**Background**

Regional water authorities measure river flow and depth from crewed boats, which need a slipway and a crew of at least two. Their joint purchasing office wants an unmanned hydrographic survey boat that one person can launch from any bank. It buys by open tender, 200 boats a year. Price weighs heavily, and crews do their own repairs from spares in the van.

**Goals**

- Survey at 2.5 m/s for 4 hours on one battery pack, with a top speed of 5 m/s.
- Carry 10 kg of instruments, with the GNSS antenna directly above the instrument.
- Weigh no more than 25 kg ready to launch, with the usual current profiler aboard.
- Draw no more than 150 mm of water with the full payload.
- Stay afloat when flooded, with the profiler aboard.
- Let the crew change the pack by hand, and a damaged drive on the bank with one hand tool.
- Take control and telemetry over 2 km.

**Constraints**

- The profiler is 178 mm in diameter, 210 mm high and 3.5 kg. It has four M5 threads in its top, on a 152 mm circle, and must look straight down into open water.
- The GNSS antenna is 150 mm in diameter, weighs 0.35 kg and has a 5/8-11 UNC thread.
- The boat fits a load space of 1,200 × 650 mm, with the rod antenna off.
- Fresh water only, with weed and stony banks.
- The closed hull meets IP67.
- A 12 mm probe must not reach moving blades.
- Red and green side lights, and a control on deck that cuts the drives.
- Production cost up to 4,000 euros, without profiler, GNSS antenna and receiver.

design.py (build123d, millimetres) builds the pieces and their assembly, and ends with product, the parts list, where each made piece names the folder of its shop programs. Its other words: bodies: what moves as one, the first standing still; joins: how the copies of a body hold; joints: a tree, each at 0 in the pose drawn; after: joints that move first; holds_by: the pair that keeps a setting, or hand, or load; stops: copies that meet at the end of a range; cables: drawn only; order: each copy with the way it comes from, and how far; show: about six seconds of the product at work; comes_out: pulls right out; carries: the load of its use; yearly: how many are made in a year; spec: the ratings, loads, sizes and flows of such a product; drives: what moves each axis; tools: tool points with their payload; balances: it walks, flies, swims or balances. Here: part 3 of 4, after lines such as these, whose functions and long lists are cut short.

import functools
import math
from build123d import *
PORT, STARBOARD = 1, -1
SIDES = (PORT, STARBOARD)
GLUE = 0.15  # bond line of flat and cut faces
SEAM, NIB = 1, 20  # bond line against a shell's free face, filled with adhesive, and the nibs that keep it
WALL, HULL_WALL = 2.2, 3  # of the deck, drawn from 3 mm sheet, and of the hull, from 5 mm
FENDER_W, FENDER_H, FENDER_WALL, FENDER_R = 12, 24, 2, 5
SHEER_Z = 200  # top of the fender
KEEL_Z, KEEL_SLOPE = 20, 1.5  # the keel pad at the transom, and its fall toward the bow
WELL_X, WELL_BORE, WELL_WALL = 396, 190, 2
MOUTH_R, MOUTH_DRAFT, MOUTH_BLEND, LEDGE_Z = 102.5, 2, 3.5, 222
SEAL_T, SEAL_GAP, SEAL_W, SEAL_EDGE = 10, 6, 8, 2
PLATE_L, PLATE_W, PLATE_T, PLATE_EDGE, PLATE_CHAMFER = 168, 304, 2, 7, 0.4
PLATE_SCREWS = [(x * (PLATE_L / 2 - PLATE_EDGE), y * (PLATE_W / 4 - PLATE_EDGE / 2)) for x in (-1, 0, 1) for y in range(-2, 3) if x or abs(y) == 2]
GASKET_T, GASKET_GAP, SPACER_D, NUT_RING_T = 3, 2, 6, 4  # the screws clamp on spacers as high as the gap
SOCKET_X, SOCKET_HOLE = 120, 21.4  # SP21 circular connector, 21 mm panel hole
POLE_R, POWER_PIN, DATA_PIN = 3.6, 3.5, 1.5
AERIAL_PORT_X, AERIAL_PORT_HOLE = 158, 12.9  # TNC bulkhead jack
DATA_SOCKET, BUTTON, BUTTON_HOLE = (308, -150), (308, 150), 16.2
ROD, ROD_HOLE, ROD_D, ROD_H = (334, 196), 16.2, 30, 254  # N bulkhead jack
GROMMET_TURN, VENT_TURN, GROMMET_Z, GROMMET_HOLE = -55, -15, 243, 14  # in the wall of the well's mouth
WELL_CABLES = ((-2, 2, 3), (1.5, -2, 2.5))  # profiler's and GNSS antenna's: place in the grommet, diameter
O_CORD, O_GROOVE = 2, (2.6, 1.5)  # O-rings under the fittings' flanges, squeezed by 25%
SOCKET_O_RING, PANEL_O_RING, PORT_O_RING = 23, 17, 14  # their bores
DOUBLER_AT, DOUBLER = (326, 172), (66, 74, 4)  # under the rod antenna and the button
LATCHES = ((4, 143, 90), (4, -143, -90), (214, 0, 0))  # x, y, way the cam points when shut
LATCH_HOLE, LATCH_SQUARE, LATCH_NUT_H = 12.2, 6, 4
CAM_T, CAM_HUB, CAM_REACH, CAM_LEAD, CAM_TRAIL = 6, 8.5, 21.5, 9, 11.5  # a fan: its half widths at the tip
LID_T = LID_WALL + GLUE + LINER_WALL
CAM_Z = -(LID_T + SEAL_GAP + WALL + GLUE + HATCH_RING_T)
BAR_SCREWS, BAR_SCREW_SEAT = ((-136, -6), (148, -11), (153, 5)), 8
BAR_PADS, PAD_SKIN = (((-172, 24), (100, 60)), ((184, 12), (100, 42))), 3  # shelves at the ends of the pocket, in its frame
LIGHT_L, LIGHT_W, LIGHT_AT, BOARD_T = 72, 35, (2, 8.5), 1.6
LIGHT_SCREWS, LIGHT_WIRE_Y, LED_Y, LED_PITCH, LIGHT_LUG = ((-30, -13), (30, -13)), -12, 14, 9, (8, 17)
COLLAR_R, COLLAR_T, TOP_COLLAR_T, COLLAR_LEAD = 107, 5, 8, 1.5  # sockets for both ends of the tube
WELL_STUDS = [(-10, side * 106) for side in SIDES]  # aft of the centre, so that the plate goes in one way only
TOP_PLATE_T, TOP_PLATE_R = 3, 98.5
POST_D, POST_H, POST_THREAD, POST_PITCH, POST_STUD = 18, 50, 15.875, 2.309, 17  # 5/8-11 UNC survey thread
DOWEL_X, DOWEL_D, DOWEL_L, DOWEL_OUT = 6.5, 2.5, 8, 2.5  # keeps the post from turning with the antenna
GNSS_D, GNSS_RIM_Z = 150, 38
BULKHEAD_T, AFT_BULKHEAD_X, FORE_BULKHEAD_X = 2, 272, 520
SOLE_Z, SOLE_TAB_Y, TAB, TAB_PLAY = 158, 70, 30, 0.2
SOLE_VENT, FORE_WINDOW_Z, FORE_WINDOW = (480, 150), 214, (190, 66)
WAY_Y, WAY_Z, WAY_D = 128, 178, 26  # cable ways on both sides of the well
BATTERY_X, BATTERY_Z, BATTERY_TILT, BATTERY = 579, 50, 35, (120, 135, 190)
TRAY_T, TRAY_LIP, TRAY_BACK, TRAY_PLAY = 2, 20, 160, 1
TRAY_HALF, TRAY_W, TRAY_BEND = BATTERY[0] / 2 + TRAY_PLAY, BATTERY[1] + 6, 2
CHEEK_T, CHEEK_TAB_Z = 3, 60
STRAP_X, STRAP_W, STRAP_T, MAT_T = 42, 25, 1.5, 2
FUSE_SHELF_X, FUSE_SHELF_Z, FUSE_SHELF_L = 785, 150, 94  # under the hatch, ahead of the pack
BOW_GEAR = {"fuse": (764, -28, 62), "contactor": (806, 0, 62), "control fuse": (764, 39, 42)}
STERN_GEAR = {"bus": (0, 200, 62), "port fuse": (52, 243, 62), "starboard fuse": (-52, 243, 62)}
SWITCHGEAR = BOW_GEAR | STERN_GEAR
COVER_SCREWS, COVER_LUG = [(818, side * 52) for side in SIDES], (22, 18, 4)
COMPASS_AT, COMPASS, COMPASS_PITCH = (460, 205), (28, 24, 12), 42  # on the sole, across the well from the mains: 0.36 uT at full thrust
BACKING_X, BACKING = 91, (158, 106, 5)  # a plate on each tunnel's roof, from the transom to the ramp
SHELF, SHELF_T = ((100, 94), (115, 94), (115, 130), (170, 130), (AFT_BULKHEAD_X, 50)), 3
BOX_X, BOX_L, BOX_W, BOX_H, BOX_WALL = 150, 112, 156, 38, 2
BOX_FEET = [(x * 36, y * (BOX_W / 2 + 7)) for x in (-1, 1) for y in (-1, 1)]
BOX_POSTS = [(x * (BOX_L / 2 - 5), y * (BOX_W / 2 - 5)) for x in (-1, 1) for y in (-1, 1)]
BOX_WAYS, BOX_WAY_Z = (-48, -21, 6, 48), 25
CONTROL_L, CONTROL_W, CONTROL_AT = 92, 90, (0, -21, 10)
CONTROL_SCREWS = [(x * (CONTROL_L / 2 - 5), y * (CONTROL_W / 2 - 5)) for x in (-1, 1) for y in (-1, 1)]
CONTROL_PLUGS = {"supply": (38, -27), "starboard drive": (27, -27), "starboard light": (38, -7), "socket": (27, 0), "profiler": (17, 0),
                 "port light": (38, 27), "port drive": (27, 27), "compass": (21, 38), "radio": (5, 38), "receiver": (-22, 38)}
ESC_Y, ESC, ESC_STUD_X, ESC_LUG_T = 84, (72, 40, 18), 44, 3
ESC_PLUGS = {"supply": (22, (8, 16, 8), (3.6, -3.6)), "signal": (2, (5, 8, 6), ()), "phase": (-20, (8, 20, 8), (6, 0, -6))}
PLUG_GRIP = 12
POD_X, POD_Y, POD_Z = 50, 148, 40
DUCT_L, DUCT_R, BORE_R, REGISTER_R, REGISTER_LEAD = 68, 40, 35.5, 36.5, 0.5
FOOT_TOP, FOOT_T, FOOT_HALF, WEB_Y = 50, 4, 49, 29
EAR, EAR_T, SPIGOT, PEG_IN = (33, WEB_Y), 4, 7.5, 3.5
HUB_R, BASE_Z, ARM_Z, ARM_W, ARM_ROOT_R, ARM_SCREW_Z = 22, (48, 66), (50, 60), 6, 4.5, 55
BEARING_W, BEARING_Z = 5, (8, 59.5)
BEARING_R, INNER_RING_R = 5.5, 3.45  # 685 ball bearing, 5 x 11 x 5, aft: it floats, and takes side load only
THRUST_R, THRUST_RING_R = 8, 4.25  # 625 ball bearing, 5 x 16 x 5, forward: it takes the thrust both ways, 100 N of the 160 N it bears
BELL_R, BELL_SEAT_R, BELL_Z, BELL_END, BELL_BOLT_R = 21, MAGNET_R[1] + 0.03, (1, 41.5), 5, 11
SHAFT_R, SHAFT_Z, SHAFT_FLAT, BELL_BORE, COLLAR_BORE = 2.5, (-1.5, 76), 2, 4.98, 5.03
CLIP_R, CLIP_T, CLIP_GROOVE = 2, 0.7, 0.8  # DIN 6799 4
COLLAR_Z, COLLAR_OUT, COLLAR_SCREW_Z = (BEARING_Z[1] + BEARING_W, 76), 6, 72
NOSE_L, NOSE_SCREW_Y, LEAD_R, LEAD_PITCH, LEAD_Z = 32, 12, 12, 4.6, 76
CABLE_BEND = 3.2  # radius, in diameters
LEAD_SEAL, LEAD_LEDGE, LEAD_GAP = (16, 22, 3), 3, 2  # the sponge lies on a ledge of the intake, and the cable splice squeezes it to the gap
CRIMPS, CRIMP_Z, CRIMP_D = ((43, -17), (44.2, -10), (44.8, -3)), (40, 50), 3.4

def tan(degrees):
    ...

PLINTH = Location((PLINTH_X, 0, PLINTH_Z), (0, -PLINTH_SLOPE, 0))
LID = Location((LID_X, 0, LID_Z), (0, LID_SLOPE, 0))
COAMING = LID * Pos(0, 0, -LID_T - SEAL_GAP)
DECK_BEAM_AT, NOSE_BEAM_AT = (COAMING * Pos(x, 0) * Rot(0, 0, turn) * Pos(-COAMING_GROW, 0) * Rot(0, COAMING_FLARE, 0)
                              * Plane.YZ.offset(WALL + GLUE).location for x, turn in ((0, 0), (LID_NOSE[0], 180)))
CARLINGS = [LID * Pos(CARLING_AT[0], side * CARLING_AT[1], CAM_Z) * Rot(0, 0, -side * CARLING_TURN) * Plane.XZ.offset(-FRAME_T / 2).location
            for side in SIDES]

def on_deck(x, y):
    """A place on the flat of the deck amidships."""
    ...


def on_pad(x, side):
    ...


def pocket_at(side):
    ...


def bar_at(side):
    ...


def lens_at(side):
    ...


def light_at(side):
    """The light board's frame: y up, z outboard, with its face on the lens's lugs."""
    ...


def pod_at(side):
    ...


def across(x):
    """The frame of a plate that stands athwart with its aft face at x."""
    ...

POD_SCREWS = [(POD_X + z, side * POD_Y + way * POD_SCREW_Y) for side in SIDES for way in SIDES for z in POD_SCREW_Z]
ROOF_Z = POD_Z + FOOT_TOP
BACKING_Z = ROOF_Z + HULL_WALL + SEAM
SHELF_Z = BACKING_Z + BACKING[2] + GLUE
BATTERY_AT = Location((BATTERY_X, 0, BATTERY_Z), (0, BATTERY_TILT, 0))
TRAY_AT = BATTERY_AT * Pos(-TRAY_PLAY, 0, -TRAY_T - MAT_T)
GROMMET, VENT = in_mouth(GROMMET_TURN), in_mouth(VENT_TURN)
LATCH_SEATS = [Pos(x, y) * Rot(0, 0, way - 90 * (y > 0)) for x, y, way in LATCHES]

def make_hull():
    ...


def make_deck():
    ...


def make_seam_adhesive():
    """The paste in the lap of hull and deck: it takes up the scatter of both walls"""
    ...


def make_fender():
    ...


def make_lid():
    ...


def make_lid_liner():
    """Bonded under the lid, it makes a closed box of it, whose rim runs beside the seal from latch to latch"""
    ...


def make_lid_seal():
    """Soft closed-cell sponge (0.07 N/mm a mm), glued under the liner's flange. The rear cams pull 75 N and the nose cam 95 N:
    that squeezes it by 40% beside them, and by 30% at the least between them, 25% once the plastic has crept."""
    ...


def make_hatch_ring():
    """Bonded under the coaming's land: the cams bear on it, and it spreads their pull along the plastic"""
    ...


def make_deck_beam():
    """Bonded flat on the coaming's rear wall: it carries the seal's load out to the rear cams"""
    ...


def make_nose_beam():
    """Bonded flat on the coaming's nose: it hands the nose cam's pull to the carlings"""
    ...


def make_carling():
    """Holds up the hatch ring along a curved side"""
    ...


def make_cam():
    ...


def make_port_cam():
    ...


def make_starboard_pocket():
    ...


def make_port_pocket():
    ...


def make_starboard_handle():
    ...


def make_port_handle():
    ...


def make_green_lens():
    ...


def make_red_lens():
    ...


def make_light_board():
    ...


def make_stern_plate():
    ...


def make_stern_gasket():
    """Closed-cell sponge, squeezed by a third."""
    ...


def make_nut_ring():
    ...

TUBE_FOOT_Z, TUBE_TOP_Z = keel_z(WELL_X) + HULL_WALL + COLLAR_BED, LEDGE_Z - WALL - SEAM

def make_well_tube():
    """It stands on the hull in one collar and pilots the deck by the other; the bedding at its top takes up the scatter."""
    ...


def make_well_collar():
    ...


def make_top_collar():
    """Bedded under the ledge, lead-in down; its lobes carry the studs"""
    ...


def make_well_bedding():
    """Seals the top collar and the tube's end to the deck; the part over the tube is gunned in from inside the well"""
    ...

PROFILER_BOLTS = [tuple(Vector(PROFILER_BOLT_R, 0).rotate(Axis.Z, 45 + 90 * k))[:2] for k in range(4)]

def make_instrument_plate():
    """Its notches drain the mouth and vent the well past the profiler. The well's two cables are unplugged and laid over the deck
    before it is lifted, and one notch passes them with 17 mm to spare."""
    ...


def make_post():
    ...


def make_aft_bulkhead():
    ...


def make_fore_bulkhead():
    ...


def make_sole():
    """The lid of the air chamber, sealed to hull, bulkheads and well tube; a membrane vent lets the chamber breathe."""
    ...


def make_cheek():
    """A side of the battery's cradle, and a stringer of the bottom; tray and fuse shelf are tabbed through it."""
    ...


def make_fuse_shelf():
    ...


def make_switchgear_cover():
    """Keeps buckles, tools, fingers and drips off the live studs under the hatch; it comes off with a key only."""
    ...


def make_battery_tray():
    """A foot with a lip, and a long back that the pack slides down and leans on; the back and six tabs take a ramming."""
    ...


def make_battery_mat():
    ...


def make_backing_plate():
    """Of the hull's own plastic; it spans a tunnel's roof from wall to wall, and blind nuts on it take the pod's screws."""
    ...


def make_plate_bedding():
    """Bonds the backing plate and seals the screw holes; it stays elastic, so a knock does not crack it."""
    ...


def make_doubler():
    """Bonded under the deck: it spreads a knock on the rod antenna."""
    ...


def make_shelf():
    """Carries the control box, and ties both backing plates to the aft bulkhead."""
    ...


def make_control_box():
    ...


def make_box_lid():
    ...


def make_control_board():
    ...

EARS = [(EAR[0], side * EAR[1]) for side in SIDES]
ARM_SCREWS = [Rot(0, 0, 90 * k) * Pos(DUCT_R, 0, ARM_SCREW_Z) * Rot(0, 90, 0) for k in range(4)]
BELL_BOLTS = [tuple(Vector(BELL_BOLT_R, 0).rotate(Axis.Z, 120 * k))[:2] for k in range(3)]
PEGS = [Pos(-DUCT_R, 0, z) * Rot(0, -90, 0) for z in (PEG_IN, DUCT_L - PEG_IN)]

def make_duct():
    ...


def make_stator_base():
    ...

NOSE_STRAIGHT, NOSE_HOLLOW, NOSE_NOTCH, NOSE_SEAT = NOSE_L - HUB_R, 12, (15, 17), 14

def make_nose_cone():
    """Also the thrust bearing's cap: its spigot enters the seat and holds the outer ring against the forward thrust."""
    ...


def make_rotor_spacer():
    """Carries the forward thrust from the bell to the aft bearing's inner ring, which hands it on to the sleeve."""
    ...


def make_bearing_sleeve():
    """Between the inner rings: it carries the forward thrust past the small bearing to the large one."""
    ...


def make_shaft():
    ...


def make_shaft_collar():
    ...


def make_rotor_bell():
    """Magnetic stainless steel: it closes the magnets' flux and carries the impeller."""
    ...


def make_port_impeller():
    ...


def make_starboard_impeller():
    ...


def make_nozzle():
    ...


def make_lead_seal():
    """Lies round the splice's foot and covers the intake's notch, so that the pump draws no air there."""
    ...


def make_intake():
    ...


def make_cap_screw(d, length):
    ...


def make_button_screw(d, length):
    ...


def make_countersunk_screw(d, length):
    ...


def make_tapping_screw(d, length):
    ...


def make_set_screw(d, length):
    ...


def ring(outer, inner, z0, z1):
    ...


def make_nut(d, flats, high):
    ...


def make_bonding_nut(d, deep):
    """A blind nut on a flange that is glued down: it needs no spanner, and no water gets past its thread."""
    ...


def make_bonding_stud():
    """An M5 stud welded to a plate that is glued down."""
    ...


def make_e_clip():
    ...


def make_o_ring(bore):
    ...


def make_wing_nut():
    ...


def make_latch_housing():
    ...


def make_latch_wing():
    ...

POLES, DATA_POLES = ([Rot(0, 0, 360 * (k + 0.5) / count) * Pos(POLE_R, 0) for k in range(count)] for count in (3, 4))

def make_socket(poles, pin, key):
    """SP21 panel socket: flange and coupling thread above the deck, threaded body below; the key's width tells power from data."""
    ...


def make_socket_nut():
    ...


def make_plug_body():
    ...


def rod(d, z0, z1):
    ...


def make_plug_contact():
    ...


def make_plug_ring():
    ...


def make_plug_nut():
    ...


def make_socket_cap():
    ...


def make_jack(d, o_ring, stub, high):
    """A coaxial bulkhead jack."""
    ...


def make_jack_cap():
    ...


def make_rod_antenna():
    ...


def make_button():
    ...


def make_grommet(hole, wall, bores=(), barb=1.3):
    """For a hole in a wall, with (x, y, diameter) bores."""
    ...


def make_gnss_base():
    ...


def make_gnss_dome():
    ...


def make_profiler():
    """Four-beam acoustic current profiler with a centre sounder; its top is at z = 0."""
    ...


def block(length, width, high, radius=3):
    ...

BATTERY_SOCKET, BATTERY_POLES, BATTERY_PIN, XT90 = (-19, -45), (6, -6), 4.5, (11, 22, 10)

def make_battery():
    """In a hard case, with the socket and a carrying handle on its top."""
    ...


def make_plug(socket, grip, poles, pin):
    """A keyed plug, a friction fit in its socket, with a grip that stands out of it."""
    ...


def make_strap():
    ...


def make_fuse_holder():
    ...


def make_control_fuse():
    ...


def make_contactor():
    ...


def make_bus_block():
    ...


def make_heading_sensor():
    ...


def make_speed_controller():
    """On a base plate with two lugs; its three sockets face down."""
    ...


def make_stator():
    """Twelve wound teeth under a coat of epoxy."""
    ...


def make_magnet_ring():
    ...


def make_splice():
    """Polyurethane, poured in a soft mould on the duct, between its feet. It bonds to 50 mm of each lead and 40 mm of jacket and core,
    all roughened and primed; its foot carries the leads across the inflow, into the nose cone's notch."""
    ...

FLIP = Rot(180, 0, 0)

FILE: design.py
PODS = [pod_at(side) for side in SIDES]
LATCH_AT = [LID * Pos(x, y) * Rot(0, 0, way) for x, y, way in LATCHES]
STERN_PLATE = PLINTH * Pos(0, 0, GASKET_GAP)
ESC_AT = [STERN_PLATE * Pos(0, side * ESC_Y) for side in SIDES]
ESC_STUDS = [esc * Pos(way * ESC_STUD_X, 0) * FLIP for esc in ESC_AT for way in (-1, 1)]
PLUGS_AT = {name: [esc * Pos(x, 0, -ESC[2]) * FLIP for esc in ESC_AT] for name, (x, _, _) in ESC_PLUGS.items()}
SOCKETS = [on_pad(SOCKET_X, PORT), on_pad(SOCKET_X, STARBOARD), on_deck(*DATA_SOCKET)]
LOOSE_CAPS = [Location((84, 204, 259), (0, -48, 0)), Location((156, -224, 273.5), (76, 38, 0))]

AERIAL_PORT, ROD_AT = on_pad(AERIAL_PORT_X, STARBOARD), on_deck(*ROD)
WELL_TOP = Pos(WELL_X, 0, LEDGE_Z)
STUDS = [WELL_TOP * Pos(x, y) for x, y in WELL_STUDS]
GNSS = WELL_TOP * Pos(0, 0, TOP_PLATE_T + POST_H) * Rot(0, 0, 40)
BOX = Pos(BOX_X, 0, SHELF_Z + SHELF_T)
CONTROL = BOX * Pos(*CONTROL_AT)
RADIO, RECEIVER = BOX * Pos(20, 50, BOX_WALL), BOX * Pos(-26, 48, BOX_WALL)
BATTERY_PLUG = BATTERY_AT * Pos(*BATTERY_SOCKET, BATTERY[2])
FUSE, CONTACTOR, CONTROL_FUSE = (Pos(x, y, FUSE_SHELF_Z) * Rot(0, 0, 90) for x, y, _ in BOW_GEAR.values())
BUS, *DRIVE_FUSES = (across(AFT_BULKHEAD_X) * Pos(y, z) * Rot(0, 180, 0) for y, z, _ in STERN_GEAR.values())
GEAR_AT = (FUSE, CONTACTOR, CONTROL_FUSE, BUS, *DRIVE_FUSES)
GEAR_SCREWS = [unit * Pos(way * pitch / 2, 0, 4) for unit, (_, _, pitch) in zip(GEAR_AT, SWITCHGEAR.values()) for way in (-1, 1)]
GEAR_NUTS = [place * Pos(0, 0, -4 - (SHELF_T if k < 6 else BULKHEAD_T)) for k, place in enumerate(GEAR_SCREWS)]
COVER_SCREW_AT = [Pos(x, y, FUSE_SHELF_Z) for x, y in COVER_SCREWS]
HEADING_SENSOR = Pos(*COMPASS_AT, SOLE_Z + BULKHEAD_T) * Rot(0, 0, 90)
SENSOR_SCREW_AT = [HEADING_SENSOR * Pos(side * COMPASS_PITCH / 2, 0) for side in SIDES]
WAYS = [across(x) * Pos(side * WAY_Y, WAY_Z) for x in (AFT_BULKHEAD_X, FORE_BULKHEAD_X) for side in SIDES]
IN_GROOVE, DOUBLED = Pos(0, 0, O_GROOVE[1] / 2), GLUE + DOUBLER[2]
BAR_SCREW_AT = [bar_at(side) * Pos(x, -side * y) for side in SIDES for x, y in BAR_SCREWS]
BEARINGS, THRUST_BEARINGS = ([pod * Pos(0, 0, z) for pod in PODS] for z in BEARING_Z)


def under(place, high):
    """The place of a panel nut, drawn up against the deck's underside."""
    return place * Pos(0, 0, -WALL - high)


if __name__ == "__main__":
    duct, base, nose, nozzle, intake = make_duct(), make_stator_base(), make_nose_cone(), make_nozzle(), make_intake()
    shaft, collar, bell = make_shaft(), make_shaft_collar(), make_rotor_bell()
    stator, magnets, splice = make_stator(), make_magnet_ring(), make_splice()
    spacer, clip, well_stud = make_rotor_spacer(), make_e_clip(), make_bonding_stud()
    outer_ring, inner_ring = ring(2 * BEARING_R, 2 * INNER_RING_R + 0.1, 0, BEARING_W), ring(2 * INNER_RING_R, 2 * SHAFT_R, 0, BEARING_W)
    housing, wing, cam, latch_nut = make_latch_housing(), make_latch_wing(), make_cam(), make_nut(12, 17, LATCH_NUT_H)
    thrust_outer, thrust_inner = ring(2 * THRUST_R, 2 * THRUST_RING_R + 0.1, 0, BEARING_W), ring(2 * THRUST_RING_R, 2 * SHAFT_R, 0, BEARING_W)
    sleeve, lead_seal, cheek, fuse_holder = make_bearing_sleeve(), make_lead_seal(), make_cheek(), make_fuse_holder()
    socket, socket_nut, cap = make_socket(POLES, POWER_PIN, 2), make_socket_nut(), make_socket_cap()
    plug_body, plug_ring, plug_nut = make_plug_body(), make_plug_ring(), make_plug_nut()
    backing, bedding, strap, light, esc = make_backing_plate(), make_plate_bedding(), make_strap(), make_light_board(), make_speed_controller()
    m3x8, m3x10, m3x20 = (make_cap_screw(3, length) for length in (8, 10, 20))
    m4x12, m4x20, m5x20 = make_cap_screw(4, 12), make_cap_screw(4, 20), make_cap_screw(5, 20)
    plate_screw, cam_screw, profiler_screw = make_button_screw(3, 10), make_button_screw(4, 8), make_button_screw(5, 12)
    arm_screw, tapping, set_screw, peg = make_countersunk_screw(3, 10), make_tapping_screw(2.9, 9.5), make_set_screw(3, 4), make_set_screw(3, 5)
    m4_nut, m5_nut, m4_washer, wing_nut = make_bonding_nut(4, 8.5), make_bonding_nut(5, 11.5), ring(9, 4.3, 0, 0.8), make_wing_nut()
    socket_pin, data_pin, plug_contact = rod(POWER_PIN, -18, 10), rod(DATA_PIN, -18, 10), make_plug_contact()
    battery_pin, crimp = rod(BATTERY_PIN, -XT90[2], 18), rod(CRIMP_D, *CRIMP_Z)
    supply_plug, signal_plug, phase_plug = (make_plug(size, PLUG_GRIP, poles, POWER_PIN) for _, size, poles in ESC_PLUGS.values())
    supply_pin, phase_pin = (rod(POWER_PIN, -ESC_PLUGS[name][1][2], PLUG_GRIP) for name in ("supply", "phase"))
    weld_stud, lock_nut, vent = rod(4, 0, 10), make_nut(4, 7, 5), make_grommet(GROMMET_HOLE, WALL, barb=0.8)
    box_grommet, way_grommet = make_grommet(GROMMET_HOLE, BOX_WALL, [(0, 0, 10)]), make_grommet(WAY_D, BULKHEAD_T, [(0, 0, WAY_D - 4)])
    panel_nut, plate_spacer = make_nut(16, 20, 3), ring(SPACER_D, 3.2, 0, GASKET_GAP)
    socket_o_ring, panel_o_ring, carling = make_o_ring(SOCKET_O_RING), make_o_ring(PANEL_O_RING), make_carling()

    assembly = Compound(children=[
        Location() * make_hull(),  # Hull-1
        Location() * make_deck(),  # Deck-1
        Location() * make_seam_adhesive(),  # Seam adhesive-1
        Pos(0, 0, SHEER_Z - FENDER_H / 2) * make_fender(),  # Fender-1
        Pos(WELL_X, 0, 0) * make_well_tube(),  # Well tube-1
        Pos(WELL_X, 0, TUBE_FOOT_Z) * Rot(0, KEEL_SLOPE, 0) * make_well_collar(),  # Well collar-1
        under(WELL_TOP, SEAM) * make_well_bedding(),  # Well bedding-1
        under(WELL_TOP, SEAM) * FLIP * make_top_collar(),  # Top collar-1
        across(AFT_BULKHEAD_X) * make_aft_bulkhead(),  # Aft bulkhead-1
        across(FORE_BULKHEAD_X) * make_fore_bulkhead(),  # Fore bulkhead-1
        *[place * way_grommet for place in WAYS],  # Bulkhead grommet
        Pos(0, 0, SOLE_Z) * make_sole(),  # Sole-1
        HEADING_SENSOR * make_heading_sensor(),  # Heading sensor-1
        *[place * Pos(0, 0, 4) * m4x12 for place in SENSOR_SCREW_AT],  # Sensor screw
        *[place * Pos(0, 0, -BULKHEAD_T) * m4_nut for place in SENSOR_SCREW_AT],  # Sensor nut
        *[Plane.XZ.offset(y).location * cheek for y in (-TRAY_W / 2 - CHEEK_T, TRAY_W / 2)],  # Cheek
        Pos(FUSE_SHELF_X, 0, FUSE_SHELF_Z - SHELF_T) * make_fuse_shelf(),  # Fuse shelf-1
        *[Pos(BACKING_X, side * POD_Y, BACKING_Z - SEAM) * bedding for side in SIDES],  # Plate bedding
        *[Pos(BACKING_X, side * POD_Y, BACKING_Z) * backing for side in SIDES],  # Backing plate
        *[Pos(x, y, BACKING_Z + BACKING[2]) * FLIP * m4_nut for x, y in POD_SCREWS],  # Pod nut
        TRAY_AT * make_battery_tray(),  # Battery tray-1
        BATTERY_AT * Pos(0, 0, -MAT_T) * make_battery_mat(),  # Battery mat-1
        BATTERY_AT * make_battery(),  # Battery-1
        BATTERY_PLUG * make_plug(XT90, 18, BATTERY_POLES, BATTERY_PIN),  # Battery plug-1
        *[BATTERY_PLUG * Pos(0, y) * battery_pin for y in BATTERY_POLES],  # Battery plug contact
        *[BATTERY_AT * Pos(way * STRAP_X, 0, (BATTERY[2] - TRAY_T - MAT_T) / 2) * strap for way in (-1, 1)],  # Battery strap
        FUSE * fuse_holder,  # Main fuse-1
        CONTACTOR * make_contactor(),  # Contactor-1
        CONTROL_FUSE * make_control_fuse(),  # Control fuse-1
        BUS * make_bus_block(),  # Bus block-1
        *[place * fuse_holder for place in DRIVE_FUSES],  # Drive fuse
        *[place * m4x12 for place in GEAR_SCREWS],  # Switchgear screw
        *[place * m4_nut for place in GEAR_NUTS],  # Switchgear nut
        Pos(FUSE_SHELF_X, 0, FUSE_SHELF_Z) * make_switchgear_cover(),  # Switchgear cover-1
        *[place * Pos(0, 0, COVER_LUG[2]) * m4x12 for place in COVER_SCREW_AT],  # Cover screw
        *[place * Pos(0, 0, -SHELF_T) * m4_nut for place in COVER_SCREW_AT],  # Cover nut
        Pos(BOX_X, 0, SHELF_Z) * make_shelf(),  # Shelf-1
        BOX * make_control_box(),  # Control box-1
        *[BOX * Pos(x, y, 3) * m4x12 for x, y in BOX_FEET],  # Box screw
        *[BOX * Pos(x, y, -SHELF_T) * m4_nut for x, y in BOX_FEET],  # Box nut
        *[BOX * Pos(BOX_L / 2 - BOX_WALL, y, BOX_WAY_Z) * Rot(0, 90, 0) * box_grommet for y in BOX_WAYS],  # Box grommet
        CONTROL * make_control_board(),  # Control board-1
        *[CONTROL * Pos(x, y, BOARD_T) * tapping for x, y in CONTROL_SCREWS],  # Board screw
        RADIO * block(46, 34, 12),  # Radio-1
        RECEIVER * block(40, 34, 12),  # GNSS receiver-1
        BOX * Pos(0, 0, BOX_H) * make_box_lid(),  # Box lid-1
        *[BOX * Pos(x, y, BOX_H + BOX_WALL) * tapping for x, y in BOX_POSTS],  # Box lid screw
        pocket_at(PORT) * make_port_pocket(),  # Port pocket-1
        pocket_at(STARBOARD) * make_starboard_pocket(),  # Starboard pocket-1
        bar_at(PORT) * make_port_handle(),  # Port handle-1
        bar_at(STARBOARD) * make_starboard_handle(),  # Starboard handle-1
        *[place * Pos(0, 0, -PAD_SKIN) * m5_nut for place in BAR_SCREW_AT],  # Handle nut
        *[place * Pos(0, 0, BAR_SCREW_SEAT) * m5x20 for place in BAR_SCREW_AT],  # Handle screw
        lens_at(PORT) * make_red_lens(),  # Red lens-1
        lens_at(STARBOARD) * make_green_lens(),  # Green lens-1
        *[light_at(side) * light for side in SIDES],  # Light board
        *[light_at(side) * Pos(x, y) * FLIP * tapping for side in SIDES for x, y in LIGHT_SCREWS],  # Light screw
        under(PLINTH, NUT_RING_T) * make_nut_ring(),  # Nut ring-1
        PLINTH * Pos(0, 0, (GASKET_GAP - GASKET_T) / 2) * make_stern_gasket(),  # Stern gasket-1
        *[PLINTH * Pos(x, y) * plate_spacer for x, y in PLATE_SCREWS],  # Plate spacer
        STERN_PLATE * make_stern_plate(),  # Stern plate-1
        *[STERN_PLATE * Pos(x, y, PLATE_T) * plate_screw for x, y in PLATE_SCREWS],  # Plate screw
        *[place * esc for place in ESC_AT],  # Speed controller
        *[place * weld_stud for place in ESC_STUDS],  # Controller stud
        *[place * Pos(0, 0, ESC_LUG_T) * lock_nut for place in ESC_STUDS],  # Controller nut
        *[place * supply_plug for place in PLUGS_AT["supply"]],  # Supply plug
        *[place * Pos(0, y) * supply_pin for place in PLUGS_AT["supply"] for y in ESC_PLUGS["supply"][2]],  # Supply plug contact
        *[place * phase_plug for place in PLUGS_AT["phase"]],  # Phase plug
        *[place * Pos(0, y) * phase_pin for place in PLUGS_AT["phase"] for y in ESC_PLUGS["phase"][2]],  # Phase plug contact
        *[place * signal_plug for place in PLUGS_AT["signal"]],  # Signal plug
        *[place * socket for place in SOCKETS[:2]],  # Socket
        SOCKETS[2] * make_socket(DATA_POLES, DATA_PIN, 4),  # Data socket-1
        *[SOCKETS[2] * pole * data_pin for pole in DATA_POLES],  # Data socket pin
        *[place * IN_GROOVE * socket_o_ring for place in SOCKETS],  # Socket O-ring
        *[place * pole * socket_pin for place in SOCKETS[:2] for pole in POLES],  # Socket pin
        *[under(place, 4) * socket_nut for place in SOCKETS],  # Socket nut
        *[place * plug_body for place in SOCKETS[:2]],  # Plug body
        *[place * pole * plug_contact for place in SOCKETS[:2] for pole in POLES],  # Plug contact
        *[place * plug_ring for place in SOCKETS[:2]],  # Plug ring
        *[place * plug_nut for place in SOCKETS[:2]],  # Plug nut
        *[place * cap for place in (*LOOSE_CAPS, SOCKETS[2] * Pos(0, 0, 3.5))],  # Socket cap
        AERIAL_PORT * make_jack(12.7, PORT_O_RING, 11.1, 19),  # Telemetry jack-1
        AERIAL_PORT * IN_GROOVE * make_o_ring(PORT_O_RING),  # Telemetry jack O-ring-1
        under(AERIAL_PORT, 3) * make_nut(12.7, 16, 3),  # Telemetry jack nut-1
        AERIAL_PORT * make_jack_cap(),  # Jack cap-1
        under(on_deck(*DOUBLER_AT), DOUBLED) * make_doubler(),  # Doubler-1
        ROD_AT * make_jack(16, PANEL_O_RING, 16, 15),  # Antenna jack-1
        *[place * IN_GROOVE * panel_o_ring for place in (ROD_AT, on_deck(*BUTTON), *LATCH_AT)],  # Panel O-ring
        under(ROD_AT, DOUBLED + 3) * panel_nut,  # Antenna jack nut-1
        ROD_AT * Rot(0, 0, 34) * make_rod_antenna(),  # Rod antenna-1
        on_deck(*BUTTON) * make_button(),  # Power button-1
        under(on_deck(*BUTTON), DOUBLED + 3) * panel_nut,  # Button nut-1
        GROMMET * make_grommet(GROMMET_HOLE, WALL, WELL_CABLES, barb=0.8),  # Well grommet-1
        *[place * vent for place in (VENT, Pos(*SOLE_VENT, SOLE_Z + WALL) * FLIP)],  # Vent
        *[under(place, SEAM + TOP_COLLAR_T + GLUE) * well_stud for place in STUDS],  # Well stud
        WELL_TOP * make_instrument_plate(),  # Instrument plate-1
        *[place * Pos(0, 0, TOP_PLATE_T) * wing_nut for place in STUDS],  # Wing nut
        WELL_TOP * make_profiler(),  # Profiler-1
        *[WELL_TOP * Pos(x, y, TOP_PLATE_T) * profiler_screw for x, y in PROFILER_BOLTS],  # Profiler screw
        WELL_TOP * Pos(0, 0, TOP_PLATE_T) * make_post(),  # Post-1
        WELL_TOP * Pos(DOWEL_X, 0, TOP_PLATE_T - DOWEL_OUT) * rod(DOWEL_D, 0, DOWEL_L),  # Post dowel-1
        WELL_TOP * Pos(0, 0, 0.02) * FLIP * make_countersunk_screw(4, 12),  # Post screw-1
        GNSS * make_gnss_base(),  # GNSS antenna base-1
        GNSS * Pos(0, 0, GNSS_RIM_Z) * make_gnss_dome(),  # GNSS antenna dome-1
        LID * Pos(0, 0, CAM_Z) * make_hatch_ring(),  # Hatch ring-1
        DECK_BEAM_AT * make_deck_beam(),  # Deck beam-1
        NOSE_BEAM_AT * make_nose_beam(),  # Nose beam-1
        *[place * carling for place in CARLINGS],  # Carling
        LID * make_lid(),  # Lid-1
        LID * Pos(0, 0, -LID_T) * make_lid_liner(),  # Lid liner-1
        COAMING * Pos(0, 0, (SEAL_GAP - SEAL_T) / 2) * make_lid_seal(),  # Lid seal-1
        *[LID * seat * housing for seat in LATCH_SEATS],  # Latch housing
        *[place * Pos(0, 0, -LID_T - LATCH_NUT_H) * latch_nut for place in LATCH_AT],  # Latch nut
        *[place * wing for place in LATCH_AT],  # Latch wing
        LATCH_AT[0] * Pos(0, 0, CAM_Z - CAM_T) * make_port_cam(),  # Port cam-1
        *[place * Pos(0, 0, CAM_Z - CAM_T) * cam for place in LATCH_AT[1:]],  # Cam
        *[place * Pos(0, 0, CAM_Z - CAM_T) * FLIP * m4_washer for place in LATCH_AT],  # Cam washer
        *[place * Pos(0, 0, CAM_Z - CAM_T - 0.8) * FLIP * cam_screw for place in LATCH_AT],  # Cam screw
        *[pod * duct for pod in PODS],  # Duct
        *[pod * base for pod in PODS],  # Stator base
        *[pod * stator for pod in PODS],  # Stator
        *[place * outer_ring for place in BEARINGS],  # Bearing outer ring
        *[place * inner_ring for place in BEARINGS],  # Bearing inner ring
        *[place * thrust_outer for place in THRUST_BEARINGS],  # Thrust bearing outer ring
        *[place * thrust_inner for place in THRUST_BEARINGS],  # Thrust bearing inner ring
        *[pod * sleeve for pod in PODS],  # Bearing sleeve
        *[pod * shaft for pod in PODS],  # Shaft
        *[pod * Pos(0, 0, BELL_Z[0] - CLIP_T) * clip for pod in PODS],  # Shaft clip
        *[pod * Pos(0, 0, BELL_Z[0] + BELL_END) * spacer for pod in PODS],  # Rotor spacer
        *[pod * bell for pod in PODS],  # Rotor bell
        *[pod * magnets for pod in PODS],  # Magnet ring
        PODS[0] * make_port_impeller(),  # Port impeller-1
        PODS[1] * make_starboard_impeller(),  # Starboard impeller-1
        *[pod * Pos(x, y, BELL_Z[0] - 3) * FLIP * m3x8 for pod in PODS for x, y in BELL_BOLTS],  # Impeller screw
        *[pod * collar for pod in PODS],  # Shaft collar
        *[pod * Pos(SHAFT_FLAT + 4, 0, COLLAR_SCREW_Z) * Rot(0, 90, 0) * set_screw for pod in PODS],  # Set screw
        *[pod * Pos(0, 0, BASE_Z[1]) * nose for pod in PODS],  # Nose cone
        *[pod * Pos(0, side * NOSE_SCREW_Y, BASE_Z[1] + NOSE_SEAT) * m3x20 for pod in PODS for side in SIDES],  # Nose screw
        *[pod * place * Pos(0, 0, -0.04) * arm_screw for pod in PODS for place in ARM_SCREWS],  # Arm screw
        *[pod * nozzle for pod in PODS],  # Nozzle
        *[pod * Pos(x, y, -EAR_T) * FLIP * m3x10 for pod in PODS for x, y in EARS],  # Nozzle screw
        *[pod * intake for pod in PODS],  # Intake
        *[pod * Pos(x, y, DUCT_L + EAR_T) * m3x10 for pod in PODS for x, y in EARS],  # Intake screw
        *[pod * place * Pos(0, 0, -0.05) * peg for pod in PODS for place in PEGS],  # Peg screw
        *[pod * Pos(DUCT_R + 0.3, 0, DUCT_L + LEAD_SEAL[0] / 2) * Rot(0, -90, 0) * lead_seal for pod in PODS],  # Lead seal
        *[pod * splice for pod in PODS],  # Cable splice
        *[pod * Pos(x, y) * crimp for pod in PODS for x, y in CRIMPS],  # Splice crimp
        *[Pos(x, y, ROOF_Z - FOOT_T) * FLIP * m4x20 for x, y in POD_SCREWS],  # Pod screw
    ])


# ================================================================ Product

def made(name, material, finish, folder=None):
    return {name: {"folder": folder or name.lower().replace(" ", "_"), "material": material, "finish": finish}}


def bought(name, what, finish="stainless steel", **more):
    return {name: {"bought": what, "finish": finish, **more}}


def thread(male, d, pitch, z0, z1, at=(0, 0)):
    return {"male": male, "d": d, "pitch": pitch, "from": [*at, z0], "to": [*at, z1]}


def copies(name, *numbers):
    return [f"{name}-{k}" for k in numbers]


def all_of(name, count):
    return copies(name, *range(1, count + 1))


def of_pod(name, k, each=1):
    """The copies of a piece that belong to pod k."""
    return copies(name, *range((k - 1) * each + 1, k * each + 1))


def way(place, x=0, y=0, z=1):
    """A direction of that place, in the boat's frame."""
    return [round(v, 5) for v in (place * Pos(x, y, z)).position - place.position]


def spot(place, x=0, y=0, z=0):
    return [round(v, 3) for v in (place * Pos(x, y, z)).position]


def put(names, direction=(0, 0, 1), travel=40, **more):
    return {"put": [names] if isinstance(names, str) else names, "from": list(direction), "travel": travel, **more}


YELLOW, BLUE, BLACK, WHITE = "#f2c200 paint", "#33479c plastic", "black plastic", "#eceeec paint"
ANODISED = "#1c1c1e anodised"
STAINLESS = {"material": "stainless steel 316"}
PLUG, LATCH = "3-pole cable plug IP68 50 A, SP21 size with 3.5 mm contacts", "quarter-turn wing latch M12 with sealed spindle and friction detent"
SOCKET = "3-pole panel socket IP68 50 A, SP21 size with 3.5 mm contacts"
SPLICE = "submersible cable splice kit 3 x 4 mm2 50 A, with butt crimps, primer and polyurethane potting"
DATA_CONNECTOR, SUPPLY_PLUG, PHASE_PLUG = "SP21 4-pole panel socket IP68 5 A", "XT60 plug 60 A", "MR60 3-pole motor plug 60 A"
BATTERY_CONNECTOR, CONTACT = "XT90-S anti-spark plug 90 A", {"finish": "brass", "material": "brass C360"}
MOTOR = "frameless flooded outrunner motor kit 32 x 28, 36 V 750 W, 210 rpm/V"
BEARING = "BEARING 685-2RS, sealed stainless ball bearing 5 x 11 x 5"
THRUST_BEARING = "BEARING 625-2RS, sealed stainless ball bearing 5 x 16 x 5"
SOCKET_THREADS = [thread(True, 21, 1, 0, -10), thread(True, 22, 1.5, 3, 12)]
BEDDING = "marine MS-polymer adhesive sealant"
GNSS_UNIT, M4_NUT = "GNSS survey antenna 150 mm, 5/8-11 UNC, TNC", "blind bonding nut M4 with flange 12"

# The screws of the pods, the cams, the handles, the post and the switchgear have a nylon locking patch, which does not craze the plastics.
PIECES = {
    **made("Hull", "ABS", YELLOW), **made("Deck", "ABS", YELLOW), **made("Lid", "ABS", WHITE),
    **made("Fender", "rubber EPDM", "black rubber"), **made("Lid seal", "foam", "black foam"),
    **made("Well tube", "ABS", "#e0b400 plastic"), **made("Well collar", "ABS", "grey plastic"), **made("Top collar", "ABS", "grey plastic"),
    **made("Lid liner", "ABS", "grey plastic"), **made("Lead seal", "foam", "black foam"),
    **made("Hatch ring", "aluminium 5052-H32", "aluminium"), **made("Carling", "aluminium 5052-H32", "aluminium"),
    **made("Deck beam", "aluminium 5052-H32", "aluminium"), **made("Nose beam", "aluminium 5052-H32", "aluminium"),
    **made("Doubler", "aluminium 5052-H32", "aluminium"),
    **made("Aft bulkhead", "ABS", "grey plastic"), **made("Fore bulkhead", "ABS", "grey plastic"),
    **made("Sole", "ABS", "grey plastic"), **made("Cheek", "ABS", "grey plastic"), **made("Fuse shelf", "ABS", "grey plastic"),
    **made("Shelf", "ABS", "grey plastic"), **made("Backing plate", "ABS", "grey plastic"),
    **made("Battery tray", "aluminium 5052-H32", "aluminium"),
    **made("Battery mat", "rubber EPDM", "black rubber"), **made("Control box", "ASA", "dark grey plastic"),
    **made("Box lid", "ABS", "dark grey plastic"), **made("Switchgear cover", "ABS V0", "dark grey plastic"),
    **made("Control board", "FR4", "green"), **made("Light board", "FR4", "white"),
    **made("Port pocket", "ASA", "#eceeec plastic"), **made("Starboard pocket", "ASA", "#eceeec plastic"),
    **made("Port handle", "PA6", BLACK), **made("Starboard handle", "PA6", BLACK),
    **made("Red lens", "resin", "#900c1c plastic"), **made("Green lens", "resin", "#04481a plastic"),
    **made("Nut ring", "aluminium 5052-H32", "aluminium"), **made("Stern gasket", "foam", "black foam"),
    **made("Stern plate", "aluminium 5052-H32", "aluminium"),
    **made("Instrument plate", "aluminium 5052-H32", ANODISED), **made("Post", "aluminium 6061-T6", ANODISED),
    **made("Cam", "stainless steel 316", "stainless steel"), **made("Port cam", "stainless steel 316", "stainless steel"),
    **made("Duct", "aluminium 6063-T6", "#55575c anodised"), **made("Stator base", "aluminium 6061-T6", ANODISED),
    **made("Shaft", "stainless steel 316", "stainless steel"), **made("Shaft collar", "stainless steel 316", "stainless steel"),
    **made("Rotor spacer", "stainless steel 316", "stainless steel"), **made("Bearing sleeve", "stainless steel 316", "stainless steel"),
    **made("Rotor bell", "stainless steel 430", "stainless steel"), **made("Nose cone", "acetal (POM)", BLACK),
    **made("Port impeller", "PA12", BLACK), **made("Starboard impeller", "PA12", BLACK),
    **made("Nozzle", "ASA", "light grey plastic"), **made("Intake", "PP-GF30", "grey plastic"),
    **bought("Seam adhesive", "two-part methacrylate resin adhesive", "grey plastic", material="resin"),
    **bought("Plate bedding", BEDDING, "grey rubber", material="rubber"), **bought("Well bedding", BEDDING, "grey rubber", material="rubber"),
    **bought("Battery", "hard-case lithium polymer battery pack 33 V 40 Ah with handle, protection board, thermistor and XT90 socket",
             "#20304a plastic", grams=6000),
    **bought("Battery plug", BATTERY_CONNECTOR, "yellow plastic", grams=7, material="PA6"),
    **bought("Battery plug contact", BATTERY_CONNECTOR, **CONTACT), **bought("Socket pin", SOCKET, **CONTACT),
    **bought("Plug contact", PLUG, **CONTACT), **bought("Splice crimp", SPLICE, **CONTACT),
    **bought("Supply plug", SUPPLY_PLUG, "yellow plastic", material="PA6"), **bought("Supply plug contact", SUPPLY_PLUG, **CONTACT),
    **bought("Phase plug", PHASE_PLUG, "yellow plastic", material="PA6"), **bought("Phase plug contact", PHASE_PLUG, **CONTACT),

    **bought("Signal plug", "keyed 2-pole signal plug", "white plastic", material="PA6"), **bought("Data socket pin", DATA_CONNECTOR, **CONTACT),
    **bought("Controller stud", "capacitor-discharge weld stud M4x10", "aluminium", material="aluminium 5052-H32",
             threads=[thread(True, 4, 0.7, 0, 10)]),
    **bought("Battery strap", "webbing strap 25 x 750 with buckle", "black fabric", grams=20, material="fabric"),
    **bought("Main fuse", "MIDI fuse 80 A 58 V in holder", BLACK, grams=40),
    **bought("Drive fuse", "MAXI blade fuse 40 A 58 V in holder", BLACK, grams=30),
    **bought("Control fuse", "blade fuse 3 A 58 V in holder", BLACK, grams=12),
    **bought("Contactor", "DC contactor 100 A with precharge, 36 V coil with suppressor diode and flying leads", BLACK, grams=130),
    **bought("Bus block", "two-pole terminal block 100 A", BLACK, grams=60),
    **bought("Speed controller", "potted reversible brushless speed controller 50 V 60 A with phase current limit", "#2a3a70 paint", grams=90),
    **bought("Radio", "telemetry radio module 900 MHz and 2.4 GHz, 5 V 3 W", "aluminium", grams=35),
    **bought("GNSS receiver", "RTK GNSS receiver module, 5 V 1 W", "aluminium", grams=30),
    **bought("Heading sensor", "potted heading sensor module with compass and gyro, I2C, 5 V 0.1 W", BLACK, grams=15),
    **bought("Box grommet", "rubber grommet 14 x 10", "black rubber", material="rubber EPDM"),
    **bought("Bulkhead grommet", "rubber grommet 26 x 22", "black rubber", material="rubber EPDM"),
    **bought("Well grommet", "slit sealing grommet 14 for two cables, IP67", "black rubber", material="rubber EPDM"),
    **bought("Vent", "push-in membrane vent 14, IP67", "black rubber", material="rubber EPDM"),
    **{name: {"bought": f"ORING {bore}x{O_CORD}", "finish": "black rubber", "material": "rubber EPDM"}
       for name, bore in (("Socket O-ring", SOCKET_O_RING), ("Panel O-ring", PANEL_O_RING), ("Telemetry jack O-ring", PORT_O_RING))},
    **bought("Socket", SOCKET, BLACK, grams=14, threads=SOCKET_THREADS),
    **bought("Data socket", DATA_CONNECTOR, BLACK, grams=14, threads=SOCKET_THREADS),
    **bought("Socket nut", "SP21 panel nut M21x1", BLACK, grams=2, threads=[thread(False, 21, 1, 0, 4)]),
    **bought("Plug body", PLUG, BLACK, grams=12), **bought("Plug nut", PLUG, BLUE, grams=4),
    **bought("Plug ring", PLUG, BLUE, grams=5, threads=[thread(False, 22, 1.5, 4, 12)]),
    **bought("Socket cap", "SP21 sealing cap on a tether", BLUE, grams=3, threads=[thread(False, 22, 1.5, 0, 8.5)]),
    **bought("Telemetry jack", "TNC bulkhead jack, black chrome", "blackened steel", grams=14,
             threads=[thread(True, 12.7, 0.907, 0, -10), thread(True, 11.1, 0.907, 10, 19)]),
    **bought("Telemetry jack nut", "panel nut 1/2-28 UNEF", "nickel", grams=2, threads=[thread(False, 12.7, 0.907, 0, 3)]),
    **bought("Jack cap", "TNC dust cap on a tether", BLACK, grams=2, threads=[thread(False, 11.1, 0.907, 12, 19)]),
    **bought("Antenna jack", "N bulkhead jack", "nickel", grams=30,
             threads=[thread(True, 16, 1.058, 0, -10), thread(True, 16, 1.058, 3, 15)]),
    **bought("Antenna jack nut", "panel nut 5/8-24 UNEF", "nickel", grams=3, threads=[thread(False, 16, 1.058, 0, 3)]),
    **bought("Rod antenna", "rod antenna 900 MHz with N plug", BLACK, grams=90, threads=[thread(False, 16, 1.058, 3, 16)]),
    **bought("Power button", "latching push switch 16 mm IP67 48 V 2 A", BLACK, grams=15, threads=[thread(True, 16, 1, 0, -12)]),
    **bought("Button nut", "panel nut M16x1", "nickel", grams=3, threads=[thread(False, 16, 1, 0, 3)]),
    **bought("Profiler", "acoustic Doppler current profiler 178 mm, 12 V 3 W", "#2838b8 plastic", grams=3500,
             threads=[thread(False, 5, 0.8, 0, -11, at) for at in PROFILER_BOLTS]),
    **bought("GNSS antenna base", GNSS_UNIT, "#1f4468 plastic", grams=260, threads=[thread(False, POST_THREAD, POST_PITCH, 0, POST_STUD + 2)]),
    **bought("GNSS antenna dome", GNSS_UNIT, "white plastic", grams=90),
    **bought("Latch housing", LATCH, "blackened steel", threads=[thread(True, 12, 1, 0, CAM_Z + 0.1)], **STAINLESS),
    **bought("Latch wing", LATCH, threads=[thread(False, 4, 0.7, CAM_Z - CAM_T + 0.1, CAM_Z + 8)], **STAINLESS),
    **bought("Stator", MOTOR + ", coated stator with polyurethane leads", "copper", grams=125),
    **bought("Magnet ring", MOTOR + ", coated magnet ring N38SH", "nickel", grams=44), **bought("Cable splice", SPLICE, BLACK, material="resin"),
    **{name: {"bought": what, "finish": "stainless steel", **STAINLESS} for name, what in {
        "Bearing outer ring": BEARING, "Bearing inner ring": BEARING, "Switchgear screw": "ISO4762 M4x12", "Shaft clip": "DIN6799 4",
        "Thrust bearing outer ring": THRUST_BEARING, "Thrust bearing inner ring": THRUST_BEARING, "Controller nut": "ISO10511 M4",
        "Box screw": "ISO4762 M4x12", "Board screw": "TAPPING 2.9x9.5", "Box lid screw": "TAPPING 2.9x9.5",
        "Light screw": "TAPPING 2.9x9.5", "Handle screw": "ISO4762 M5x20", "Plate spacer": "spacer 6 x 3.2 x 2", "Peg screw": "ISO4026 M3x5",
        "Wing nut": "DIN315 M5", "Profiler screw": "ISO7380 M5x12", "Post screw": "ISO10642 M4x12", "Post dowel": "ISO2338 2.5x8",
        "Cam washer": "ISO7089 M4", "Cam screw": "ISO7380 M4x8", "Impeller screw": "ISO4762 M3x8", "Set screw": "ISO4026 M3x4",
        "Nose screw": "ISO4762 M3x20", "Arm screw": "ISO10642 M3x10", "Nozzle screw": "ISO4762 M3x10", "Intake screw": "ISO4762 M3x10",
        "Pod screw": "ISO4762 M4x20", "Cover screw": "ISO4762 M4x12", "Sensor screw": "ISO4762 M4x12"}.items()},
    **bought("Plate screw", "ISO7380 M3x10, self-sealing with an O-ring under its head", threads=[thread(True, 3, 0.5, 0, -10)], **STAINLESS),
    **bought("Handle nut", "blind bonding nut M5 with flange 13", threads=[thread(False, 5, 0.8, 0, -11.5)], **STAINLESS),
    **bought("Latch nut", "panel nut M12x1", threads=[thread(False, 12, 1, 0, LATCH_NUT_H)], **STAINLESS),
    **bought("Switchgear nut", M4_NUT, threads=[thread(False, 4, 0.7, 0, -8.5)], **STAINLESS),
    **bought("Box nut", M4_NUT, threads=[thread(False, 4, 0.7, 0, -8.5)], **STAINLESS),
    **bought("Pod nut", M4_NUT, threads=[thread(False, 4, 0.7, 0, -8.5)], **STAINLESS),
    **bought("Cover nut", M4_NUT, threads=[thread(False, 4, 0.7, 0, -8.5)], **STAINLESS),
    **bought("Sensor nut", M4_NUT, threads=[thread(False, 4, 0.7, 0, -8.5)], **STAINLESS),
    **bought("Well stud", "bonding stud M5x25 on a plate 32 x 15", threads=[thread(True, 5, 0.8, 0, 25)], **STAINLESS),
}
PIECES["Post"]["threads"] = [thread(True, POST_THREAD, POST_PITCH, POST_H + 4, POST_H + POST_STUD)]

AFT, FORE, ABOVE, BELOW = (-1, 0, 0), (1, 0, 0), (0, 0, 1), (0, 0, -1)
NAMES = {1: "port", 2: "starboard", 3: "nose"}
LID_UP, PLINTH_UP = way(LID), way(PLINTH)
LID_DOWN, PLINTH_DOWN, TO_STARBOARD = way(LID, z=-1), way(PLINTH, z=-1), (0, -1, 0)
CAMS = {1: "Port cam-1", 2: "Cam-1", 3: "Cam-2"}


def rotor(k):
    return [f"{NAMES[k].title()} impeller-1", *of_pod("Impeller screw", k, 3),
            *(f"{name}-{k}" for name in ("Shaft", "Shaft clip", "Rotor spacer", "Rotor bell", "Magnet ring", "Shaft collar", "Set screw",
                                         "Bearing inner ring", "Bearing sleeve", "Thrust bearing inner ring"))]


def pod_joins(k):
    pairs = [("Stator", "Stator base", "glue"), ("Magnet ring", "Rotor bell", "glue"), ("Shaft", "Rotor bell", "press"),
             ("Cable splice", "Duct", "glue"), ("Lead seal", "Cable splice", "glue"), ("Thrust bearing outer ring", "Stator base", "press"),
             ("Bearing inner ring", "Shaft", "press"), ("Thrust bearing inner ring", "Shaft", "press")]
    return [[f"{a}-{k}", f"{b}-{k}", how] for a, b, how in pairs]


def pod_steps(k):
    (small, large), pod = ([f"{name} {race} ring-{k}" for race in ("outer", "inner")] for name in ("Bearing", "Thrust bearing")), PODS[k - 1]
    return [
        {"group": f"{NAMES[k]} rotor", "steps": [
            {"put": [f"Rotor bell-{k}"]}, put(f"Shaft-{k}", FORE, 50), put(f"Shaft clip-{k}", BELOW, 10), put(f"Rotor spacer-{k}", FORE, 75),
            put(f"Magnet ring-{k}", FORE, 70), put(f"{NAMES[k].title()} impeller-1", AFT, 55), put(of_pod("Impeller screw", k, 3), AFT, 15)]},
        {"group": f"{NAMES[k]} pod", "steps": [
            {"put": [f"Stator base-{k}"]}, put(f"Stator-{k}", AFT), put(small, AFT, 15), put(f"@{NAMES[k]} rotor", AFT, 80),
            put(f"Bearing sleeve-{k}", FORE, 70), put(large, FORE, 25), put(f"Shaft collar-{k}", FORE, 20), put(f"Set screw-{k}", ABOVE, 10),
            put(f"Nose cone-{k}", FORE, 20), put(of_pod("Nose screw", k, 2), FORE, 45), put(f"Duct-{k}", AFT, 80),
            *[put(name, way(pod * place), 15) for name, place in zip(of_pod("Arm screw", k, 4), ARM_SCREWS)],
            put(f"Nozzle-{k}", AFT, 15), put(of_pod("Nozzle screw", k, 2), AFT, 60),
            {"put": [f"Cable splice-{k}", *of_pod("Splice crimp", k, 3)], "in_place": "poured"}, put(f"Lead seal-{k}", FORE, 25),
            put(f"Intake-{k}", FORE, 45), put(of_pod("Intake screw", k, 2), FORE, 145), put(of_pod("Peg screw", k, 2), BELOW, 10)]},
    ]


def handle_steps(k):
    side, name = SIDES[k - 1], NAMES[k].title()
    return [{"group": f"{NAMES[k]} pocket", "steps": [{"put": [f"{name} pocket-1"]},
                                                      put(of_pod("Handle nut", k, 3), way(pocket_at(side), z=-1), 50)]},
            {"group": f"{NAMES[k]} light", "steps": [{"put": [f"{('Red', 'Green')[k - 1]} lens-1"]}, put(f"Light board-{k}", BELOW, 40),
                                                     put(of_pod("Light screw", k, 2), way(light_at(side), z=-1), 25)]}]


ORDER = [
    *pod_steps(1), *pod_steps(2), *handle_steps(1), *handle_steps(2),
    {"group": "control unit", "steps": [
        {"put": ["Control box-1"]}, put(all_of("Box grommet", 4), AFT, 10), put("Control board-1"), put(all_of("Board screw", 4)),
        put(["Radio-1", "GNSS receiver-1"]), put("Box lid-1"), put(all_of("Box lid screw", 4)),
        put("Shelf-1", BELOW), put(all_of("Box nut", 4), BELOW, 15), put(all_of("Box screw", 4), travel=50)]},
    {"group": "aft frame", "steps": [
        {"put": ["Aft bulkhead-1"]}, put(copies("Bulkhead grommet", 1, 2), AFT, 10), put(of_pod("Switchgear nut", 2, 6), FORE, 15),
        put(["Bus block-1", *all_of("Drive fuse", 2)], AFT), put(of_pod("Switchgear screw", 2, 6), AFT), put("@control unit", AFT)]},
    {"group": "switch panel", "steps": [
        {"put": ["Fuse shelf-1"]}, put(all_of("Switchgear nut", 6), BELOW, 15),
        put(["Main fuse-1", "Contactor-1", "Control fuse-1"]), put(all_of("Switchgear screw", 6), travel=50),
        put(all_of("Cover nut", 2), BELOW, 15), put("Switchgear cover-1", travel=55), put(all_of("Cover screw", 2), travel=60)]},
    {"group": "cradle", "steps": [
        {"put": ["Cheek-1"]}, put("Battery tray-1", TO_STARBOARD), put("@switch panel", TO_STARBOARD), put("Cheek-2", TO_STARBOARD),
        put("Battery mat-1", way(BATTERY_AT), 170)]},
    {"group": "frame", "steps": [
        {"put": ["Sole-1"]}, put("Vent-2", travel=15), put(all_of("Sensor nut", 2), BELOW, 15), put("Heading sensor-1"),
        put(all_of("Sensor screw", 2)), put("@aft frame", AFT), put("Fore bulkhead-1", FORE),
        put(copies("Bulkhead grommet", 3, 4), FORE, 10), put("@cradle", FORE)]},
    {"group": "lid", "steps": [
        {"put": ["Lid-1"]}, put("Lid liner-1", LID_DOWN), put("Lid seal-1", LID_DOWN), put(copies("Panel O-ring", 3, 4, 5), LID_UP),
        put([*all_of("Latch housing", 3), *all_of("Latch wing", 3)], LID_UP), put(all_of("Latch nut", 3), LID_DOWN)]},
    {"group": "deck", "steps": [
        {"put": ["Deck-1"]}, put("Nut ring-1", PLINTH_DOWN, 100), {"put": ["Well bedding-1"], "in_place": "poured"},
        put("Top collar-1", BELOW, 60), put(all_of("Well stud", 2), BELOW, 70),
        *[{"put": [f"@{NAMES[k]} pocket"], "path": [way(pocket_at(SIDES[k - 1]), z=-45), [0, 0, -90]]} for k in (1, 2)],
        *[put(names, LID_DOWN, 130) for names in ("Hatch ring-1", all_of("Carling", 2), ["Deck beam-1", "Nose beam-1"])],
        {"put": ["Doubler-1"], "path": [[0, 0, -2], [-12, -32, 0], [0, 0, -90]]},
        put("@port light", BELOW, 100), put("@starboard light", BELOW, 100),
        put([*all_of("Socket O-ring", 3), "Telemetry jack O-ring-1", *all_of("Panel O-ring", 2)]),
        put([*copies("Socket", 1, 2), *all_of("Socket pin", 6)]), put(copies("Socket nut", 1, 2), BELOW, 90),
        put("Telemetry jack-1"), put("Telemetry jack nut-1", BELOW, 90),
        put(["Data socket-1", *all_of("Data socket pin", 4), "Antenna jack-1", "Power button-1"], way(ROD_AT)),
        put(["Socket nut-3", "Button nut-1"], way(ROD_AT, z=-1), 90),
        {"put": ["Antenna jack nut-1"], "path": [way(ROD_AT, z=-10), [25, -40, 0], [0, 0, -80]]},
        put("Well grommet-1", way(GROMMET, z=-1), 15), put("Vent-1", way(VENT, z=-1), 15),
        put("@lid", LID_UP), {"put": [CAMS[1], CAMS[2]], "path": [way(LID, z=-CAM_T), way(LID, x=8, z=0), way(LID, z=-15)]},
        *[put(names, LID_DOWN, 20) for names in (CAMS[3], all_of("Cam washer", 3), all_of("Cam screw", 3))]]},
    {"group": "stern hatch", "steps": [
        {"put": ["Stern plate-1"]}, *[put(all_of(name, count), PLINTH_DOWN) for name, count in
                                      (("Controller stud", 4), ("Speed controller", 2), ("Controller nut", 4), ("Signal plug", 2))],
        *[put([*all_of(name, 2), *all_of(f"{name} contact", count)], PLINTH_DOWN) for name, count in (("Supply plug", 4), ("Phase plug", 6))]]},
    {"group": "post", "steps": [{"put": ["Post-1"]}, put("Post dowel-1", BELOW, 15)]},
    {"group": "instrument", "steps": [
        {"put": ["Instrument plate-1"]}, put("@post"), put("Post screw-1", BELOW), put("Profiler-1", BELOW), put(all_of("Profiler screw", 4))]},
    {"put": ["Hull-1"]}, {"put": all_of("Plate bedding", 2), "in_place": "poured"},
    put(all_of("Backing plate", 2), travel=110), put(all_of("Pod nut", 8), travel=110),
    put("Well collar-1", travel=200), put("Well tube-1", travel=220), put("@frame", travel=240),
    put("Battery-1", way(BATTERY_AT), 260), {"put": all_of("Battery strap", 2), "in_place": "tied"},
    put(["Battery plug-1", *all_of("Battery plug contact", 2)], way(BATTERY_AT)),
    {"put": ["Seam adhesive-1"], "in_place": "poured"}, put("@deck", travel=120),
    {"put": ["Fender-1"], "in_place": "wound"},  # laid once round the seam
    *[step for k in (1, 2) for step in (put(f"{NAMES[k].title()} handle-1", way(bar_at(SIDES[k - 1]))),
                                        put(of_pod("Handle screw", k, 3), way(bar_at(SIDES[k - 1]))))],
    put("Stern gasket-1", PLINTH_UP), put(all_of("Plate spacer", len(PLATE_SCREWS)), PLINTH_UP),
    put("@stern hatch", PLINTH_UP), put(all_of("Plate screw", len(PLATE_SCREWS)), PLINTH_UP),
    put("@port pod", BELOW, 100), put("@starboard pod", BELOW, 100), put(all_of("Pod screw", 8), BELOW, 100),
    put([f"Plug {part}-{k}" for k in (1, 2) for part in ("body", "ring", "nut")] + all_of("Plug contact", 6)),
    put([*all_of("Socket cap", 3), "Jack cap-1"]),
    put("@instrument", travel=280), put(all_of("Wing nut", 2), travel=60),
    put(["GNSS antenna base-1", "GNSS antenna dome-1"]), put("Rod antenna-1", way(ROD_AT)),
]

BONDS = {
    "Hull-1": ["Seam adhesive-1", "Well tube-1", "Well collar-1", "Aft bulkhead-1", "Fore bulkhead-1", "Sole-1", *all_of("Cheek", 2),
               *all_of("Plate bedding", 2)],
    "Deck-1": ["Seam adhesive-1", "Fender-1", "Well bedding-1", "Aft bulkhead-1", "Fore bulkhead-1", "Port pocket-1", "Starboard pocket-1",
               "Red lens-1", "Green lens-1", "Nut ring-1", "Doubler-1", "Stern gasket-1", "Hatch ring-1", "Deck beam-1", "Nose beam-1"],
    "Hatch ring-1": all_of("Carling", 2),
    "Sole-1": all_of("Sensor nut", 2),
    "Stern gasket-1": all_of("Plate spacer", len(PLATE_SCREWS)),
    "Well tube-1": ["Well collar-1", "Top collar-1", "Well bedding-1", "Sole-1"],
    "Top collar-1": ["Well bedding-1", *all_of("Well stud", 2)],
    "Battery tray-1": [*all_of("Cheek", 2), "Battery mat-1"],
    "Fuse shelf-1": [*all_of("Cheek", 2), *all_of("Switchgear nut", 6), *all_of("Cover nut", 2)],
    "Shelf-1": ["Aft bulkhead-1", *all_of("Backing plate", 2), *all_of("Box nut", 4)],
    **{f"Backing plate-{k}": [f"Plate bedding-{k}", *of_pod("Pod nut", k, 4)] for k in (1, 2)},
    "Aft bulkhead-1": ["Sole-1", *of_pod("Switchgear nut", 2, 6)],
    "Fore bulkhead-1": ["Sole-1", *all_of("Cheek", 2)],
    "Control box-1": ["Radio-1", "GNSS receiver-1"],  # by hook-and-loop tape, so they come out
    "Lid liner-1": ["Lid-1", "Lid seal-1"],
}


def cable(d, finish, *corners, loose=0):
    """A cable from corner to corner, bent round each at a little over three diameters, or loosely, from up to so far before it."""
    points = [Vector(corner) for corner in corners]
    ways = [(b - a).normalized() for a, b in zip(points, points[1:])]
    through = [(points[0], ways[0])]
    for last, corner, to, before, after in zip(points, points[1:], points[2:], ways, ways[1:]):
        leg = max(CABLE_BEND * d * tan(before.get_angle(after) / 2), min(loose, 0.4 * (corner - last).length, 0.4 * (to - corner).length))
        through += [(corner - before * leg, before), (corner + after * leg, after)]
    through.append((points[-1], ways[-1]))
    kept = [step for k, step in enumerate(through) if not k or (step[0] - through[k - 1][0]).length > 0.5]
    return {"d": d, "finish": finish, "through": [["hull", [round(v, 2) for v in at], [round(v, 4) for v in along]] for at, along in kept]}


def from_board(plug, grommet, dy=0.0, dz=0.0, pole=0.0):
    """Up from a plug of the control board, and forward out of the box through a grommet.
    A single wire's pole lies so far to starboard of the plug's middle, where pole 1 is plus."""
    x, y, z = spot(CONTROL, *CONTROL_PLUGS[plug], BOARD_T)
    out = spot(BOX, BOX_L / 2, BOX_WAYS[grommet] + dy, BOX_WAY_Z + dz)
    return [(x, y - pole, z), (x, *out[1:]), (out[0] + 24, *out[1:])]


def from_module(place, x, y, dy, dz):
    """Up from a radio module, and forward through the box's last grommet."""
    top, out = spot(place, x, y, 12), spot(BOX, BOX_L / 2, BOX_WAYS[3] + dy, BOX_WAY_Z + dz)
    return [top, (top[0], *out[1:]), (out[0] + 24, *out[1:])]


def through_way(side, dy, dz, x0, x1):
    """Through the bulkheads' cable ways from x0 to x1."""
    return [(x, side * WAY_Y + dy, WAY_Z + dz) for x in (x0, x1)]


def stud(unit, x, y, top, lead):
    """A terminal stud, and a point that far out from it."""
    return [spot(unit, x, y, top), spot(unit, x, y, top + lead)]
